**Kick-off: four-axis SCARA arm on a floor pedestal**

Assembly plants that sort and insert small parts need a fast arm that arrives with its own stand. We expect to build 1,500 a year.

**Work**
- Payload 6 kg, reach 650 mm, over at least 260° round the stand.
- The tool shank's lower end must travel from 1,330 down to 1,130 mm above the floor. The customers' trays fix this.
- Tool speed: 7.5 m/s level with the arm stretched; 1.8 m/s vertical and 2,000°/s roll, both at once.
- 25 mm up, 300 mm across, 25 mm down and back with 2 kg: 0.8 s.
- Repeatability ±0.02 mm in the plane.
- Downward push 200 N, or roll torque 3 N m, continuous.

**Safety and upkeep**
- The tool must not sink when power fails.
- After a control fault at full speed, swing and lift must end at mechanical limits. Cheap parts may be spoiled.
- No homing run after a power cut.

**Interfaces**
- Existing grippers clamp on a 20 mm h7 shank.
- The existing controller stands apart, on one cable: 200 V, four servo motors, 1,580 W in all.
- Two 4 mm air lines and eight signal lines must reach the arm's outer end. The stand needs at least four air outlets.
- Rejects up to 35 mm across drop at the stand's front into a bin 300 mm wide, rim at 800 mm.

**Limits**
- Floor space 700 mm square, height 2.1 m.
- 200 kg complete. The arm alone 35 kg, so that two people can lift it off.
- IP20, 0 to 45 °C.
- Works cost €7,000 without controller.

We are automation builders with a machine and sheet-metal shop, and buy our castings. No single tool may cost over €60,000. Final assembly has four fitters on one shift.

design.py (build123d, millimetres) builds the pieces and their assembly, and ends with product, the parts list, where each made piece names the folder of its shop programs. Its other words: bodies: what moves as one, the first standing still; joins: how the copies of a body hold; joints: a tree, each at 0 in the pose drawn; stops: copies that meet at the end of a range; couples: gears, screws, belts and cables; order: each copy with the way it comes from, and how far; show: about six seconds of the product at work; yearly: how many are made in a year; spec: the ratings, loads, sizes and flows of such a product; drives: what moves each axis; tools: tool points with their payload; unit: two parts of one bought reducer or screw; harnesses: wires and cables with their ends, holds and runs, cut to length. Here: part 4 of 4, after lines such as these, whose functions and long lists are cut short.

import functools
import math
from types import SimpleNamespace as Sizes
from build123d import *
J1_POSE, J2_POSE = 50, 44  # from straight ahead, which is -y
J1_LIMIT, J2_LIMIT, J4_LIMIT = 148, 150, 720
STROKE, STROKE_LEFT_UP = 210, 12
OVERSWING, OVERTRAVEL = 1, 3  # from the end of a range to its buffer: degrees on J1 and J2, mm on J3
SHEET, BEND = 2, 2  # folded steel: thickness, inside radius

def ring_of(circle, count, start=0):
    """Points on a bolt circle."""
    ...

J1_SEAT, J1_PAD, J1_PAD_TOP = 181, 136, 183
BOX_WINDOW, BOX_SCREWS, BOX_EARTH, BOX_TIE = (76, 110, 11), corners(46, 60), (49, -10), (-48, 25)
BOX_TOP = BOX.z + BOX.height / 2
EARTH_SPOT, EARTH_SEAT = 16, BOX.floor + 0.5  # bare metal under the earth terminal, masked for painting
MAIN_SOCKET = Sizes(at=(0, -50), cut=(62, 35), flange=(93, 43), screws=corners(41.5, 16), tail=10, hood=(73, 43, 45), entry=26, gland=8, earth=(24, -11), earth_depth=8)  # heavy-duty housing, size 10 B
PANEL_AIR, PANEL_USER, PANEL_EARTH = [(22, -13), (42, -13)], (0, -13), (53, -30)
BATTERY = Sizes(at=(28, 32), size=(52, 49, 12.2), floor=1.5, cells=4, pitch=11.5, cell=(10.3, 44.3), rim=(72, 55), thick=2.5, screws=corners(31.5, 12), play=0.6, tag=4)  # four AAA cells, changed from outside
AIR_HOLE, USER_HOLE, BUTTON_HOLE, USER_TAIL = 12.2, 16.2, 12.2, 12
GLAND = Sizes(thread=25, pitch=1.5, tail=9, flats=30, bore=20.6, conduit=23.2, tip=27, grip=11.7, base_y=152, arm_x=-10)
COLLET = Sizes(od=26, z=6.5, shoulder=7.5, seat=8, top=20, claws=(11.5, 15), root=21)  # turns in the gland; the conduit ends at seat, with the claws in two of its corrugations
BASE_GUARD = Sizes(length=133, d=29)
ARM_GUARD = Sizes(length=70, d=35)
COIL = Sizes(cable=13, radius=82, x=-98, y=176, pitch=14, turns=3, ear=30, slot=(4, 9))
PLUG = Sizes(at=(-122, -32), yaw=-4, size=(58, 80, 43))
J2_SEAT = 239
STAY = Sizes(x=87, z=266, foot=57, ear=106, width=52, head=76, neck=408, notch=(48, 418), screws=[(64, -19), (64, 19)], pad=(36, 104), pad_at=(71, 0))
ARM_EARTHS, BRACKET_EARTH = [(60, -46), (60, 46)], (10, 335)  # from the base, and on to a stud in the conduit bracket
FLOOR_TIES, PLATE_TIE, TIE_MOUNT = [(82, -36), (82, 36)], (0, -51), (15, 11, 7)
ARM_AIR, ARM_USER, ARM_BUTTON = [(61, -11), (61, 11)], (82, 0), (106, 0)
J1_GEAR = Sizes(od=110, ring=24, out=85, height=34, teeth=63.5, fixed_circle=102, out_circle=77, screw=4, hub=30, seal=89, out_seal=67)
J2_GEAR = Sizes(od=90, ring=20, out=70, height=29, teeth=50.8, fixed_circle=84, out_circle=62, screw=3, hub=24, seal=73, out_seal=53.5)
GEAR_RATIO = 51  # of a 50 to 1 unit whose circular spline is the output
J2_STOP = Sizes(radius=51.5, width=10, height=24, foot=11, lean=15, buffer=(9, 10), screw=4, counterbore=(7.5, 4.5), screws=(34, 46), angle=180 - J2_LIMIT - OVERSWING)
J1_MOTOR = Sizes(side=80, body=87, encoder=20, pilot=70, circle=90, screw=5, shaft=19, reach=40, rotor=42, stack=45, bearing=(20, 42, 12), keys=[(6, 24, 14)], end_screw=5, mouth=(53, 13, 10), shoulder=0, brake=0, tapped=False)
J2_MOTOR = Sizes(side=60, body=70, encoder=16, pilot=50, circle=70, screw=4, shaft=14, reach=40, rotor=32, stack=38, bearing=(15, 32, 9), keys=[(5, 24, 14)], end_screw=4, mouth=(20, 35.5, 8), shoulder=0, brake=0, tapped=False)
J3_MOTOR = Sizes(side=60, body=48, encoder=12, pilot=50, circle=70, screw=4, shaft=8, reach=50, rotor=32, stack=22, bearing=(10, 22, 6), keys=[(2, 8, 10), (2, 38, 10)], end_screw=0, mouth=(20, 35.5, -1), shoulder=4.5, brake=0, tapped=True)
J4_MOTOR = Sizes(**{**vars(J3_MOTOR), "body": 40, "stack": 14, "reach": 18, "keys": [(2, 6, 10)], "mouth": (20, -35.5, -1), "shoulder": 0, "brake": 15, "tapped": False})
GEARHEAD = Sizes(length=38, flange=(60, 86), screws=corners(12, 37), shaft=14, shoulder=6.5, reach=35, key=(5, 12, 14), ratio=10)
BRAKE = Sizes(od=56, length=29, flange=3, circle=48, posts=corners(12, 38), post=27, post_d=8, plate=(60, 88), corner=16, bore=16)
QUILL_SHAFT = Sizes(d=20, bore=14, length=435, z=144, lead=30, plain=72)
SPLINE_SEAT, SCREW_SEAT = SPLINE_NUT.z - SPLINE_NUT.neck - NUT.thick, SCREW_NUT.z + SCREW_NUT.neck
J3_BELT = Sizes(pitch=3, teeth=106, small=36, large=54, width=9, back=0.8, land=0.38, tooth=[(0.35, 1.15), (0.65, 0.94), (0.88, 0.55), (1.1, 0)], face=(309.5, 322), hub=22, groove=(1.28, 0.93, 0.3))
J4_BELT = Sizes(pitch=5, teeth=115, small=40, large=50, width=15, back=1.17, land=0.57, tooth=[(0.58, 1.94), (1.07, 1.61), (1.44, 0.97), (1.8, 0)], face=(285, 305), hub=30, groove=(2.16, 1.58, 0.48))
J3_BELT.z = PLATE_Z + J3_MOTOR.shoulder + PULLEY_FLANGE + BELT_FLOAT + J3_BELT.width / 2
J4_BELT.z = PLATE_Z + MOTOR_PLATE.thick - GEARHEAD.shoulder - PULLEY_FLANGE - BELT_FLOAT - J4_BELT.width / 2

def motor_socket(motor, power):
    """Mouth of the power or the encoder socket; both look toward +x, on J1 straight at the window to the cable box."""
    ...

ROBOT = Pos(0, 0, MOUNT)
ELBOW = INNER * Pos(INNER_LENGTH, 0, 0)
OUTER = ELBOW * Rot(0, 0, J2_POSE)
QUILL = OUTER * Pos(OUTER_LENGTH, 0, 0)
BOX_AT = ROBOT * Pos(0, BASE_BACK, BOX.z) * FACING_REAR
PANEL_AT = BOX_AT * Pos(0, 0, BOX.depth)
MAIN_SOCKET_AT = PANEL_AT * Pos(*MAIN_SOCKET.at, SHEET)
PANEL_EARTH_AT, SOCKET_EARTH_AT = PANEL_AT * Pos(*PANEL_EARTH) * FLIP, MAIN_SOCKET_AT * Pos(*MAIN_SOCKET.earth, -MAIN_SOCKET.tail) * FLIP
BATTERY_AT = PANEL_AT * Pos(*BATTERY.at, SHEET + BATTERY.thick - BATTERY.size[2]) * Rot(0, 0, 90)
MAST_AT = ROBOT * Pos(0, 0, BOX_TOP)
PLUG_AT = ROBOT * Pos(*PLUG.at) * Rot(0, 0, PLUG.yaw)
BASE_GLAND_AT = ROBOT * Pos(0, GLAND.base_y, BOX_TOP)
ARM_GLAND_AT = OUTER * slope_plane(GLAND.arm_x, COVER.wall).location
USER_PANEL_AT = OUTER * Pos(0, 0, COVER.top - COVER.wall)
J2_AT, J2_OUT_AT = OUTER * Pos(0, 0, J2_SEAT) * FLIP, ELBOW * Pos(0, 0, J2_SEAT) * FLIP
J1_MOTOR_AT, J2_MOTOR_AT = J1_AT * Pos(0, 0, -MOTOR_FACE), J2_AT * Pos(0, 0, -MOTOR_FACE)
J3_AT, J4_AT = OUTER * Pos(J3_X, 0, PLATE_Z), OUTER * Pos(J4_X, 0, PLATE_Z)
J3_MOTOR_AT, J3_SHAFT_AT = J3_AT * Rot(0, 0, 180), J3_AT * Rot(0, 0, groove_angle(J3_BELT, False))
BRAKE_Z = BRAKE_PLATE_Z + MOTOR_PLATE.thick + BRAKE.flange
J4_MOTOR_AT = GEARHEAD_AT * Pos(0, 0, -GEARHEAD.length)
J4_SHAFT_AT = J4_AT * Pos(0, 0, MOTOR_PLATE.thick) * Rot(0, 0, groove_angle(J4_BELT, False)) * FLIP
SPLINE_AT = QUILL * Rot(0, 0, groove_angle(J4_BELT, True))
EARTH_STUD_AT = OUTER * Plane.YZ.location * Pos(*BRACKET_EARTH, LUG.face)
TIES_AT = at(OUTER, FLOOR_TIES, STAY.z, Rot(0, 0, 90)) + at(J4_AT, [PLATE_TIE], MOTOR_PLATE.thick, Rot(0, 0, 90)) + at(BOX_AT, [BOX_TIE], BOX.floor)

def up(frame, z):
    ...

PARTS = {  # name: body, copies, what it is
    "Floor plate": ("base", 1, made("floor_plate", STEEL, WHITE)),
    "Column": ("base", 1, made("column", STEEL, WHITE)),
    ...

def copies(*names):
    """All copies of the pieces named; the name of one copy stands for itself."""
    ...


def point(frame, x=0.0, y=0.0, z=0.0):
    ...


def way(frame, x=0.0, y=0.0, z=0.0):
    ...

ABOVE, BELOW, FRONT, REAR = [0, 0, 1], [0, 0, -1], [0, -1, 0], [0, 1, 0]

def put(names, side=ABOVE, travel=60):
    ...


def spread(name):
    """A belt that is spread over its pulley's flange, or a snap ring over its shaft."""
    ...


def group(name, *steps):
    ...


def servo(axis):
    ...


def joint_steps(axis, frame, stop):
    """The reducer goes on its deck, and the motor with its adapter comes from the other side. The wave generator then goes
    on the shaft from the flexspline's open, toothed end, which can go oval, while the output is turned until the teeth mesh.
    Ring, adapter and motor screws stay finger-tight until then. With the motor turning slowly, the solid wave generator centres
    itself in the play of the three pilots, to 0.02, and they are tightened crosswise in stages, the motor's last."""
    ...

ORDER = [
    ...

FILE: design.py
    group("outer arm", put("Outer frame"), *joint_steps("J2", J2_AT, J2_STOP),
          put("Stop cup", travel=110), put("Lower quill buffer", travel=100), put("Thrust ring", travel=100),
          # Each nut comes on a transfer sleeve that keeps its balls in. The quill pushes the sleeves out, while the screw nut still turns freely.
          put("Spline nut bearing, Ball spline nut", travel=100), put("Spline flange screw", travel=80), put("Spline nut pulley"), put("J4 pulley screw"),
          put("Tie mount-1, Tie mount-2"), put("Tie mount screw-1, Tie mount screw-2"),
          group("J3 drive", put(servo("J3")), put("J3 key", way(J3_SHAFT_AT, x=1)), put("J3 motor plate"), put("J3 motor screw"),
                put("J3 motor pulley"), put("J3 pulley set screw", way(J3_SHAFT_AT, y=-1), 80)),
          group("J4 drive", put("J4 gearhead housing, J4 gearhead carrier, J4 gearhead sun"), put("J4 motor plate", BELOW), put("Gearhead screw, Tie mount-3"), put("Tie mount screw-3"),
                group("J4 motor", put(f"{servo('J4')}, J4 brake body, J4 brake disc, J4 brake armature"), put("J4 key", way(J4_MOTOR_AT, x=1))), put("@J4 motor"), put("J4 motor screw", travel=90),
                put("J4 pulley key", way(J4_SHAFT_AT, x=1)), put("J4 motor pulley", BELOW), put("J4 pulley set screw", way(J4_SHAFT_AT, y=-1))),
          group("quill drives", put("@J4 drive"), put("@J3 drive", travel=150), spread("J4 belt")), put("@quill drives", travel=200),
          group("screw nut unit", put("Nut carrier"), put("Screw nut bearing, Ball screw nut"), put("Nut flange screw"), put("Screw nut pulley", BELOW), put("J3 pulley screw", BELOW)),
          spread("J3 belt"), put("@screw nut unit"), put("Carrier screw"),
          group("quill shaft", put("Quill"), spread("Stop ring"), put("Stop collar", travel=400), put("Collar set screw-1", way(SPLINE_AT, x=1)), put("Collar set screw-2", way(SPLINE_AT, x=-1))),
          # Carrier and nut flange screws stay finger-tight until the quill, run through its stroke, has centred the screw nut on the spline nut, to 0.02.
          # They are tightened before buffer and hood shut the flange in.
          put("@quill shaft", BELOW, 400), put("Upper quill buffer", travel=260), put("Stop hood", travel=260), put("Stop nut"), put("Post washer"), put("Post screw", travel=120),
          put("Brake post"), put("Brake plate"), put("Brake post screw"), put("J3 brake flange, J3 brake body, J3 brake armature, J3 brake disc"), put("Brake screw"),
          group("stay", put("Panel stay"), put("Stay clinch nut", BELOW, 200), put("Arm board standoff", way(OUTER, x=1)), put("Arm board", way(OUTER, x=-1)), put("Arm board screw", way(OUTER, x=-1))),
          put("@stay", travel=170), put("Stay screw", travel=200)),
    put("@outer arm", travel=120), put("J2 output screw", BELOW),
    put("Hub cap-1"), put("Hub cap screw-1, Hub cap screw-2, Hub cap screw-3, Hub cap screw-4"),
    put("Hub cap-2", BELOW), put("Hub cap screw-5, Hub cap screw-6, Hub cap screw-7, Hub cap screw-8", BELOW),
    group("user panel", put("Conduit bracket"), put("Bracket earth stud", way(OUTER, x=-1)), put("Bracket earth washer", way(OUTER, x=1)), put("Bracket earth nut", way(OUTER, x=1)),
          put("Bracket clinch nut", way(ARM_GLAND_AT, z=-1)), put("Arm conduit gland, Arm conduit collet", way(ARM_GLAND_AT, z=1)), put("Gland nut", way(ARM_GLAND_AT, z=-1)),
          put("Arm air union, Arm user socket, Brake release button"), put("Arm panel nut, Arm socket nut", BELOW)),
    put("@user panel", travel=170), put("Bracket screw with thread lock", way(OUTER, x=-1)),
    put("Cable box", REAR), put("Base tie mount", REAR, 100), put("Cable box screw, Base tie mount screw", REAR, 100), put("Base conduit gland, Base conduit collet"),
    put("Base earth washer", REAR, 100), put("Base earth screw", REAR, 100), put("Arm earth washer", travel=200), put("Arm earth screw", travel=200),
    group("connector panel", put("Rear panel"), put("Panel clinch nut, Holder clinch nut", FRONT), put("Battery board standoff, Panel earth stud", REAR),
          put("Main socket, Base air union, Base user socket", REAR), put("Socket screw", REAR), put("Base union nut, Base socket nut", FRONT),
          put("Panel earth washer", FRONT), put("Panel earth nut, Socket earth screw", FRONT),
          put("Battery holder, Battery holder contacts", REAR), put("Holder screw", REAR), put("Battery board", FRONT), put("Battery board screw", FRONT)),
    put("@connector panel", REAR), put("Panel screw, Backup cell", REAR), put("Battery lid", REAR), put("Battery lid screw", REAR),
    put("Arm cover", travel=320), put("Rear cover screw", way(ARM_GLAND_AT, z=1)), put("Front cover screw"),
    group("mast foot", put("Mast bracket"), put("Mast band"), put("Air coupler"), put("Coupler nut", BELOW)), put("@mast foot", REAR, 80), put("Mast bracket screw"),
    put("Main plug", REAR), put("Controller plug"),
]


# ================================================================ wiring
def pair(axis):
    return [f"SD{axis}_P", f"SD{axis}_N"]


def encoder_nets(axis):
    return ["+5V", "GND", "VBAT", *pair(axis), "SCREEN"]


ARM_ENCODERS = (4, 2, 3)

TRUNK_NETS = ["+5V", "GND", "VBAT", *[net for axis in ARM_ENCODERS for net in pair(axis)], "SCREEN"]
FEED_NETS = ["5V_IN", "GND", *pair(1), *TRUNK_NETS[3:]]
BATTERY_NETS, BRAKE_NETS, COIL_NETS, BUTTON_NETS = ["CELL", "GND"], ["+24V", "0V", "BRAKE"], ["COIL", "0V"], ["BUTTON_IN", "BUTTON_OUT"]
COLOURS = {"U": "red", "V": "white", "W": "black", "PE": "green-yellow", "+5V": "red", "5V_IN": "red", "GND": "black", "VBAT": "orange", "P": "blue", "N": "white",
           "CELL": "red", "+24V": "red", "0V": "blue", "BRAKE": "yellow", "COIL": "yellow", "IN": "grey", "OUT": "grey", "SCREEN": "green"}
ENCODER_CABLE, FEED_CABLE = {"kind": "3x2x0.08 screened twisted-pair cable", "d": 3.5}, {"kind": "5x2x0.14 screened twisted-pair cable", "d": 4.7}
MOTOR_WIRES = {1: ("AWG18", 4.4), 2: ("AWG20", 2.6), 3: ("AWG22", 1.6), 4: ("AWG22", 1.6)}  # size, rated amps
MOTORS_AT = {1: J1_MOTOR_AT, 2: J2_MOTOR_AT, 3: J3_MOTOR_AT, 4: J4_MOTOR_AT}
MOTORS = {1: J1_MOTOR, 2: J2_MOTOR, 3: J3_MOTOR, 4: J4_MOTOR}
USER_COLOURS = ["white", "brown", "green", "yellow", "grey", "pink", "blue", "red"]  # M12 A-coded, pins 1 to 8
J3_JOINT = (52, -47, 308)  # the plug pair of J3's power lead
ARCH = [(-12, 134, 362), (-31, 108, 417), (-37, 70, 471), (-28, 28, 520), (-4, -16, 560), (29, -62, 589), (70, -109, 603), (113, -154, 599), (155, -193, 574), (194, -219, 533)]


def colour(net):
    return COLOURS.get(net) or COLOURS[net.split("_")[-1]]


def phases(axis):
    return [f"J{axis}_{phase}" for phase in ("U", "V", "W", "PE")]


def wires(nets, start, finish, size, amps, first=1):
    """One wire a net, from the pins first and onward of one end to the pins 1 and onward of the other."""
    return [[net, f"{start}.{first + k}", f"{finish}.{k + 1}", f"{size} PTFE flex 600 V {colour(net)}", 0 if net.endswith(("PE", "_P", "_N", "VBAT", "SCREEN")) else amps] for k, net in enumerate(nets)]


def end(on, by, frame, place, out, row=None, **words):
    return {"on": f"{on}-1" if on in PARTS else on, "by": by, "at": point(frame, *place), "out": way(frame, *out), **({"row": way(frame, *row)} if row else {}), **words}


def header(board, ref, **words):
    return {"board": f"{board} board-1", "ref": ref, **words}


def terminals(x, y, pitch):
    """Wires that end in the main socket."""
    return end("Main socket", "ferrule", MAIN_SOCKET_AT, (x, y, -MAIN_SOCKET.tail), BELOW, (1, 0, 0), pitch=pitch)


def on_bench(axis):
    """The J3 motor is plugged before it sinks into its well."""
    return {"after": "@J3 drive"} if axis == 3 else {}


def power_plug(axis):
    return end(f"J{axis} motor case", "Mini-Fit 2x2" if axis == 1 else "Micro-Fit 2x2", MOTORS_AT[axis], motor_socket(MOTORS[axis], True), (1, 0, 0), (0, 1, 0), keyed="branch lengths and axis labels", **on_bench(axis))


def encoder_plug(axis):
    return end(f"J{axis} encoder", "Micro-Fit 2x3", MOTORS_AT[axis], motor_socket(MOTORS[axis], False), (1, 0, 0), (0, 1, 0), **on_bench(axis))


def arm_earth(screw):
    return end(f"Arm earth screw-{screw}", "ring M4", OUTER, (*ARM_EARTHS[screw - 1], STAY.z), (-1, 0, 0), ABOVE)


def hold(frame, place, along, **words):
    return {"at": point(frame, *place), "along": way(frame, *along), **words}


def tie(mount, bundle):
    return hold(TIES_AT[mount - 1], (0, 0, TIE_MOUNT[2] - 1 + bundle / 2), FRONT, tie=copies("Tie mount", "Base tie mount")[mount - 1])


def inline(out, mates):
    return {"by": "Micro-Fit 2x2", "body": "outer link", "at": point(OUTER, *J3_JOINT), "out": out, "row": way(OUTER, x=1), "mates": mates}


def in_base(*places):
    return [point(ROBOT, *place) for place in places]


def in_arm(*places):
    return [point(OUTER, *place) for place in places]


def lead(name, after, start, finish, nets, size, amps, via, holds=None):
    """A twisted lead between two ends."""
    return {"name": name, "after": after, "ends": {"a": start, "b": finish}, "holds": holds or {}, "runs": [{"via": ["a", *via, "b"], "cover": "twisted"}], "wires": wires(nets, "a", "b", size, amps)}


def screened_lead(name, after, start, finish, nets, cable, amps, via, holds=None):
    """A cable in which the supply and each serial line have a twisted pair; SCREEN is the bare drain wire of its copper braid."""
    cores = [[net, str(pin), str(pin), colour(net), amps * (pin < 3)] for pin, net in enumerate(nets, 1)]
    return {"name": name, "after": after, "ends": {"a": start, "b": finish}, "holds": holds or {}, "runs": [["a", *via, "b"]], "cables": [{**cable, "from": "a", "to": "b", "cores": cores}]}


def encoder_lead(axis, after, via, holds=None):
    board = header("Battery", "J2") if axis == 1 else header("Arm", f"J{axis}", keyed="lead lengths and axis labels", after="Stay screw-1")
    return screened_lead(f"J{axis} encoder lead", after, board, encoder_plug(axis), encoder_nets(axis), ENCODER_CABLE, 0.13, via, holds)


def coil_turn(seat):
    """Points of the spare turn that leads to one of the coil's ties."""
    turn = ring_of(2 * COIL.radius, 8, 90)[:0:-1]
    return in_base(*[(COIL.x - COIL.pitch * (seat + (k - 7) / 8), COIL.y + u, BOX_TOP - COIL.cable / 2 - COIL.radius + v) for k, (u, v) in enumerate(turn)])


# All rails come from the controller in its own cabinet
#   200 V three-phase   four servo amplifiers; rated / peak J1 4.4 / 13 A, J2 2.6 / 8 A, J3 and J4 1.6 / 5 A
#                       -> J1 power lead, and arm harness to the motors of J2, J3 and J4
#   24 V 1 A            brake output, and a steady feed for the release button (fuse F1 of the arm board)
#                       -> arm harness -> arm board -> J3 brake lead, 0.4 A, J4 brake lead, 0.25 A, and button lead
#   5 V 1 A             encoder supply (fuse F1 of the battery board), with one serial pair for each axis
#                       -> encoder feed -> battery board -> J1 encoder lead, and arm harness -> arm board -> three encoder leads
#   6 V, four cells     keep the encoders' count of turns -> battery lead -> battery board
# The controller's two-channel stop circuit cuts the amplifiers, and opens two dry contacts in the brake output.
# The coils then discharge into the arm board's 33 V suppressor, so that both brakes fall in within about 20 ms.
# Earth: a wire each from the main socket to the rear panel, the cable box and the outer frame, and on to the conduit bracket; the foot bolts bond the pedestal through bare seats.
# The encoders' screens run through to the main socket, and both boards earth them at their screws. The user cable's ends on its sockets' shells.
HARNESSES = [
    {"name": "J1 power lead", "after": "Base conduit gland-1",
     "ends": {"socket": terminals(18, 1, 4), "m1": power_plug(1), "earth": end("Base earth screw", "ring M4", BOX_AT, (*BOX_EARTH, EARTH_SEAT), (0, -1, 0), ABOVE)},
     "holds": {"fork": hold(ROBOT, (-22, 118, 42), FRONT)},
     "runs": [["socket", 70, "fork"], {"via": ["fork", 85, "m1"], "cover": "sleeve"}, ["fork", 60, "earth"]],
     "wires": [*wires(phases(1), "socket", "m1", *MOTOR_WIRES[1]), *wires(["BASE_PE"], "socket", "earth", "AWG18", 0, 5)]},
    {"name": "Panel earth lead", "after": "Socket earth screw-1",
     "ends": {"socket": end("Socket earth screw", "ring M4", SOCKET_EARTH_AT, (0, 0, 0), (1, 0, 0), ABOVE), "stud": end("Panel earth stud", "ring M4", PANEL_EARTH_AT, (0, 0, 0), REAR, ABOVE)},
     "runs": [["socket", 36, "stud"]], "wires": wires(["PANEL_PE"], "socket", "stud", "AWG18", 0)},
    screened_lead("Encoder feed", "Base conduit gland-1", terminals(-15, -12, 2.8), header("Battery", "J1"), FEED_NETS, FEED_CABLE, 0.5, [105]),
    lead("Battery lead", "Battery board screw-1", header("Battery", "J4"), end("Battery holder", "lead", BATTERY_AT, (BATTERY.size[0] / 2 - 4, BATTERY.size[1] / 2 - 6, 0), BELOW, (0, 1, 0)), BATTERY_NETS, "AWG24", 0.01, [85]),
    encoder_lead(1, "Base conduit gland-1", [135, *in_base((24, 132, 126), (32, 120, 149)), "tie", 100, *in_base((30, 98, 78))], {"tie": tie(4, ENCODER_CABLE["d"])}),
    encoder_lead(2, "Stay screw-1", [50]),
    encoder_lead(3, "@quill drives", [104, *in_arm((42, 28, 294)), "tie", 102], {"tie": tie(2, ENCODER_CABLE["d"])}),
    encoder_lead(4, "Stay screw-1", [112, *in_arm((54, 30, 370))]),
    lead("J3 brake lead", "Stay screw-1", header("Arm", "J6", keyed="either brake may take either header"), end("J3 brake body", "lead", J3_AT * Rot(0, 0, -150), (BRAKE.od / 2, 0, BRAKE_Z + 20), (1, 0, 0), ABOVE), COIL_NETS, "AWG24", 0.4,
         [103, *in_arm((60, -30, 314), (80, -41, 324)), "tie", 88, *in_arm((146, -48, 324))], {"tie": tie(3, 2)}),
    lead("J4 brake lead", "Stay screw-1", header("Arm", "J8", keyed="either brake may take either header"),
         end("J4 brake body", "lead", J4_MOTOR_AT, (0, -J4_MOTOR.side / 2, -J4_MOTOR.body - 10), FRONT, (1, 0, 0)), COIL_NETS, "AWG24", 0.25, [133, *in_arm((66, -38, 314), (84, -46, 336), (112, -50, 372))]),
    {"name": "Bracket earth lead", "after": "@user panel",
     "ends": {"stud": end("Bracket earth stud", "ring M4", EARTH_STUD_AT, (0, 0, 0), FRONT, ABOVE), "frame": arm_earth(2)},
     "runs": [["stud", 134, *in_arm((-41, 26, 307), (-15, 44, 290), (20, 46, 276)), "frame"]], "wires": wires(["ARM_PE"], "stud", "frame", "AWG18", 0)},
    lead("Button lead", "@user panel", header("Arm", "J7"), end("Brake release button", "solder", USER_PANEL_AT, (*ARM_BUTTON, -12), BELOW, (0, 1, 0), pitch=4), BUTTON_NETS, "AWG24", 0.65,
         [142, *in_arm((54, -20, 353), (68, -21, 405), (87, -17, 422))]),
    lead("J3 power lead", "@quill drives", inline(BELOW, "Arm harness.m3"), power_plug(3), phases(3), *MOTOR_WIRES[3], [50, "tie", 101], {"tie": tie(1, 2.8)}),
    {"name": "Arm harness", "after": "Base conduit gland-1",
     "ends": {"socket": terminals(0, 11, 3.4), "base": header("Battery", "J3"), "jacket": hold(ROBOT, (18, 141, 114), (-0.45, 0.25, 1), by="strip"),
              "base user": end("Base user socket", "JST PHD 2x5", PANEL_AT, (*PANEL_USER, SHEET - USER_TAIL), BELOW, (1, 0, 0), exit=ABOVE),
              **{f"base air {k}": end(f"Base air union-{k}", "fitting", PANEL_AT, (*place, SHEET - 13), BELOW) for k, place in enumerate(PANEL_AIR, 1)},
              "m2": power_plug(2), "m3": inline(ABOVE, "J3 power lead.a"), "m4": power_plug(4), "brake": header("Arm", "J5"), "arm": header("Arm", "J1", fitted_in_place=True),
              "earth": arm_earth(1), "arm user": end("Arm user socket", "JST PHD 2x5", USER_PANEL_AT, (*ARM_USER, -USER_TAIL), BELOW, (0, 1, 0), fitted_in_place=True),
              **{f"arm air {k}": end(f"Arm air union-{k}", "fitting", USER_PANEL_AT, (*place, -13), BELOW) for k, place in enumerate(ARM_AIR, 1)}},
     "holds": {**{f"{side.lower()} {part}": hold(frame, (0, 0, z), along, by=f"{side} conduit {piece}-1")
                  for side, frame, along, guard in (("Base", BASE_GLAND_AT, ABOVE, BASE_GUARD), ("Arm", ARM_GLAND_AT, BELOW, ARM_GUARD))
                  for part, piece, z in (("gland", "gland", 0), ("seat", "collet", COLLET.seat), ("guard", "gland", guard.length - 3))},
               "base fork": hold(BASE_GLAND_AT, (0, 0, -GLAND.tail - 8), ABOVE), "arm fork": hold(ARM_GLAND_AT, (0, 0, -GLAND.tail - 8), BELOW),
               "upper fork": hold(OUTER, (36, -34, 362), (1, -0.4, -0.7))},
     "runs": [["socket", 148, *in_base((-8, 118, 85)), "base fork"], {"via": ["base", 78, "jacket"], "cover": "twisted"}, ["jacket", 48, "base fork"], ["base user", 72, "base fork"], ["base air 1", 110, "base fork"], ["base air 2", 120, "base fork"],
              ["base fork", 17, "base gland", COLLET.seat, "base seat"], ["arm seat", COLLET.seat, "arm gland", 17, "arm fork"],
              {"via": ["base seat", BASE_GUARD.length - 3 - COLLET.seat, "base guard", 725, *in_base(*ARCH), "arm guard", ARM_GUARD.length - 3 - COLLET.seat, "arm seat"], "cover": "conduit 17"},
              ["arm fork", 92, "arm"], ["arm fork", 105, "arm user"], ["arm fork", 80, "arm air 1"], ["arm fork", 80, "arm air 2"],
              {"via": ["arm fork", 65, "upper fork"], "cover": "ties"}, ["upper fork", 70, "m4"], ["upper fork", 50, "m2"], ["upper fork", 46, "brake"], ["upper fork", 56, "m3"], ["upper fork", 112, "earth"]],
     "wires": [*[wire for axis in (2, 3, 4) for wire in wires(phases(axis), "socket", f"m{axis}", *MOTOR_WIRES[axis], 4 * axis - 7)],
               *wires(TRUNK_NETS, "base", "jacket", "AWG26", 0.4), *wires(BRAKE_NETS, "socket", "brake", "AWG24", 0.65, 13), *wires(["ARM_PE"], "socket", "earth", "AWG18", 0, 16)],
     "cables": [{"kind": "9x0.08 screened twisted-pair robot cable", "d": 4.7, "from": "jacket", "to": "arm",
                 "cores": [[net, str(pin), str(pin), colour(net) + " 0.2 mm2" * (pin < 3), 0.4 * (pin < 3)] for pin, net in enumerate(TRUNK_NETS, 1)]},
                {"kind": "8x0.08 screened robot cable", "d": 4.6, "from": "base user", "to": "arm user",
                 "cores": [*[[f"USER{pin}", str(pin), str(pin), shade, 0.5] for pin, shade in enumerate(USER_COLOURS, 1)], ["USER_SCREEN", "9", "9", "black", 0]]},
                *[{"kind": "PU air hose", "d": 4, "from": f"base air {k}", "to": f"arm air {k}"} for k in (1, 2)]]},
    {"name": "Connection cable",
     "ends": {"robot": {**end("Main socket", "heavy-duty", up(MAIN_SOCKET_AT, 4), (MAIN_SOCKET.hood[0] / 2 + MAIN_SOCKET.gland, 0, MAIN_SOCKET.entry), (1, 0, 0)), "drawn": "Main plug-1"},
              "controller": end("Controller plug", "mould", PLUG_AT, (0, PLUG.size[1] / 2 + 22, PLUG.size[2] / 2), REAR)},
     "holds": {f"seat {k}": hold(MAST_AT, (COIL.x - k * COIL.pitch, COIL.y, -COIL.cable / 2), REAR, tie="Mast bracket-1") for k in range(COIL.turns)},
     "runs": [["robot", 305, *coil_turn(0)[5:], "seat 0", 515, *coil_turn(1), "seat 1", 490, *coil_turn(2), "seat 2", 415, *coil_turn(3)[:4], "controller"]],
     "cables": [{"kind": "ready-made hybrid servo cable", "d": COIL.cable, "from": "robot", "to": "controller", "amps": 4.4}]},
]


def hinge(name, on, moves, frame, limits=None):
    return {"name": name, "type": "hinge", "on": on, "moves": moves, "at": point(frame), "axis": ABOVE, **({"range": limits} if limits else {})}


BODIES = ["base", "J1 rotor", "inner link", "outer link", "J2 rotor", "J3 rotor", "J4 rotor", "J4 pulley", "screw nut", "spline nut", "quill"]
LOWEST = STROKE_LEFT_UP - STROKE

product = {
    "name": "SCARA robot arm, 6 kg, 650 mm reach, on a pedestal",
    "yearly": 1500,
    "pieces": {name: entry for name, (_, _, entry) in PARTS.items()},
    "bodies": {body: copies(*[name for name in PARTS if PARTS[name][0] == body]) for body in BODIES},
    "joins": [
        # MAG fillet welds
        ["Column-1", "Floor plate-1", "weld"], ["Top plate-1", "Column-1", "weld"], ["Mast band-1", "Mast bracket-1", "weld"],
        *[[part, "Chute back-1", "weld"] for part in copies("Chute funnel", "Chute tab")],
        *[[gusset, other, "weld"] for gusset in copies("Gusset") for other in ("Column-1", "Floor plate-1")],
        *[[pin, "Top plate-1", "press"] for pin in copies("Foot dowel")],
        # Self-clinching nuts and standoffs hold by the sheet that flows into their undercut
        *[[part, "Rear panel-1", "press"] for part in copies("Panel clinch nut", "Holder clinch nut", "Battery board standoff", "Panel earth stud")],
        *[[part, "Panel stay-1", "press"] for part in copies("Stay clinch nut", "Arm board standoff")],
        *[[part, "Conduit bracket-1", "press"] for part in copies("Bracket clinch nut", "Bracket earth stud")],
        *[[plug, "Inner link-1", "snap"] for plug in copies("Core plug")],
        ["J1 shaft seal-1", "J1 adapter-1", "press"], ["J2 shaft seal-1", "J2 adapter-1", "press"], ["Battery holder contacts-1", "Battery holder-1", "press"],
        ["Upper quill buffer-1", "Nut carrier-1", "glue"], ["Stop hood-1", "Upper quill buffer-1", "glue"],
        ["Controller plug-1", "Top plate-1", "rests"],
    ],
    # Each range is the controller's for that axis alone. Swung and folded to the same side, the outer link would meet
    # the conduit's foot, and folded and lowered, the quill would meet the pedestal: the controller's zones keep it out of both.
    "joints": [
        hinge("J1", "base", "inner link", up(ROBOT, J1_SEAT + J1_GEAR.ring / 2), [-J1_LIMIT - J1_POSE, J1_LIMIT - J1_POSE]),
        hinge("J2", "inner link", "outer link", up(ELBOW, J2_SEAT - J2_GEAR.ring / 2), [-J2_LIMIT - J2_POSE, J2_LIMIT - J2_POSE]),
        hinge("J4", "outer link", "spline nut", up(QUILL, SPLINE_SEAT), [-J4_LIMIT, J4_LIMIT]),
        {"name": "J3", "type": "slide", "on": "spline nut", "moves": "quill", "at": point(QUILL, z=SPLINE_SEAT), "axis": ABOVE, "range": [LOWEST, STROKE_LEFT_UP]},
        hinge("J1 rotor", "base", "J1 rotor", J1_MOTOR_AT),
        hinge("J2 rotor", "outer link", "J2 rotor", J2_MOTOR_AT),
        hinge("screw nut", "outer link", "screw nut", up(QUILL, SCREW_SEAT)),
        hinge("J3 rotor", "outer link", "J3 rotor", J3_AT),
        hinge("J4 pulley", "outer link", "J4 pulley", J4_AT),
        hinge("J4 rotor", "outer link", "J4 rotor", J4_MOTOR_AT),
    ],
    # The buffers of J1, J2 and J3 lie past these ranges by OVERSWING and OVERTRAVEL; J4 has none
    "stops": [{"joint": "J3", "at": STROKE_LEFT_UP + OVERTRAVEL, "between": ["Stop collar-1", "Stop cup-1"]},
              {"joint": "J3", "at": LOWEST - OVERTRAVEL, "between": ["Stop nut-1", "Stop hood-1"]}],
    "couples": [
        {"follows": "J1 rotor", "drive": "J1", "ratio": GEAR_RATIO, "between": ["J1 wave generator-1", "J1 circular spline-1"], "unit": True},
        {"follows": "J2 rotor", "drive": "J2", "ratio": -GEAR_RATIO, "between": ["J2 wave generator-1", "J2 circular spline-1"], "unit": True},
        {"follows": "screw nut", "drive": "J3", "ratio": -360 / QUILL_SHAFT.lead, "between": ["Ball screw nut-1", "Quill-1"], "unit": True},
        {"follows": "J3 rotor", "drive": "screw nut", "ratio": J3_BELT.large / J3_BELT.small, "between": ["J3 motor pulley-1", "Screw nut pulley-1"], "belt": "J3 belt-1"},
        {"follows": "J4 pulley", "drive": "J4", "ratio": J4_BELT.large / J4_BELT.small, "between": ["J4 motor pulley-1", "Spline nut pulley-1"], "belt": "J4 belt-1"},
        {"follows": "J4 rotor", "drive": "J4 pulley", "ratio": GEARHEAD.ratio, "between": ["J4 gearhead sun-1", "J4 gearhead carrier-1"], "unit": True},
    ],
    "drives": [
        {"joint": "J1", "by": ["J1 motor stator-1", "J1 motor rotor-1"], "rated": 51, "peak": 127, "speed": 440},  # the reducer's ratings; the motor runs at 3740 rpm
        {"joint": "J2", "by": ["J2 motor stator-1", "J2 motor rotor-1"], "rated": 33, "peak": 73, "speed": 700},  # the reducer's ratings; 5950 rpm
        {"joint": "J3", "by": ["J3 motor stator-1", "J3 motor rotor-1"], "rated": 205, "peak": 580, "speed": 2000, "brake": True, "with": "J4"},  # 64 N of quill and payload; with J4 braked, the brake holds 314 N; 6000 rpm
        {"joint": "J4", "by": ["J4 motor stator-1", "J4 motor rotor-1"], "rated": 3.5, "peak": 10.5, "speed": 2500, "brake": True},  # 12.5 to 1; 5210 rpm; the brake holds 4 N m, so the quill cannot screw itself down
    ],
    "tools": [{"on": "Quill-1", "at": point(QUILL, z=QUILL_SHAFT.z), "payload_kg": 6}],
    "harnesses": HARNESSES,
    "order": ORDER,
    "show": [
        {"move": {"J3": -190}, "seconds": 0.5},
        {"move": {"J3": 0}, "seconds": 0.4},
        {"move": {"J1": -125, "J2": -95, "J4": 360}, "seconds": 1.3},
        {"move": {"J3": -190}, "seconds": 0.5},
        {"move": {"J3": 0}, "seconds": 0.4},
        {"move": {"J1": -109, "J2": 105, "J4": -180}, "seconds": 1.2},
        {"move": {"J3": -150}, "seconds": 0.4},
        {"move": {"J3": 0}, "seconds": 0.4},
        {"move": {"J1": 0, "J2": 0, "J4": 0}, "seconds": 1.1},
    ],
    # Mass: 30 kg for the robot, and an estimate of 140 kg for the pedestal with its fittings. Watts: the four motors together. Load: the quill's rated push
    "spec": {"grams": 170000, "volts": 200, "watts": 1580, "ip": 20, "celsius": [0, 45],
             "loads": [{"on": "Quill-1", "newtons": 200, "way": ABOVE, "at": point(QUILL, z=QUILL_SHAFT.z)}]},
}
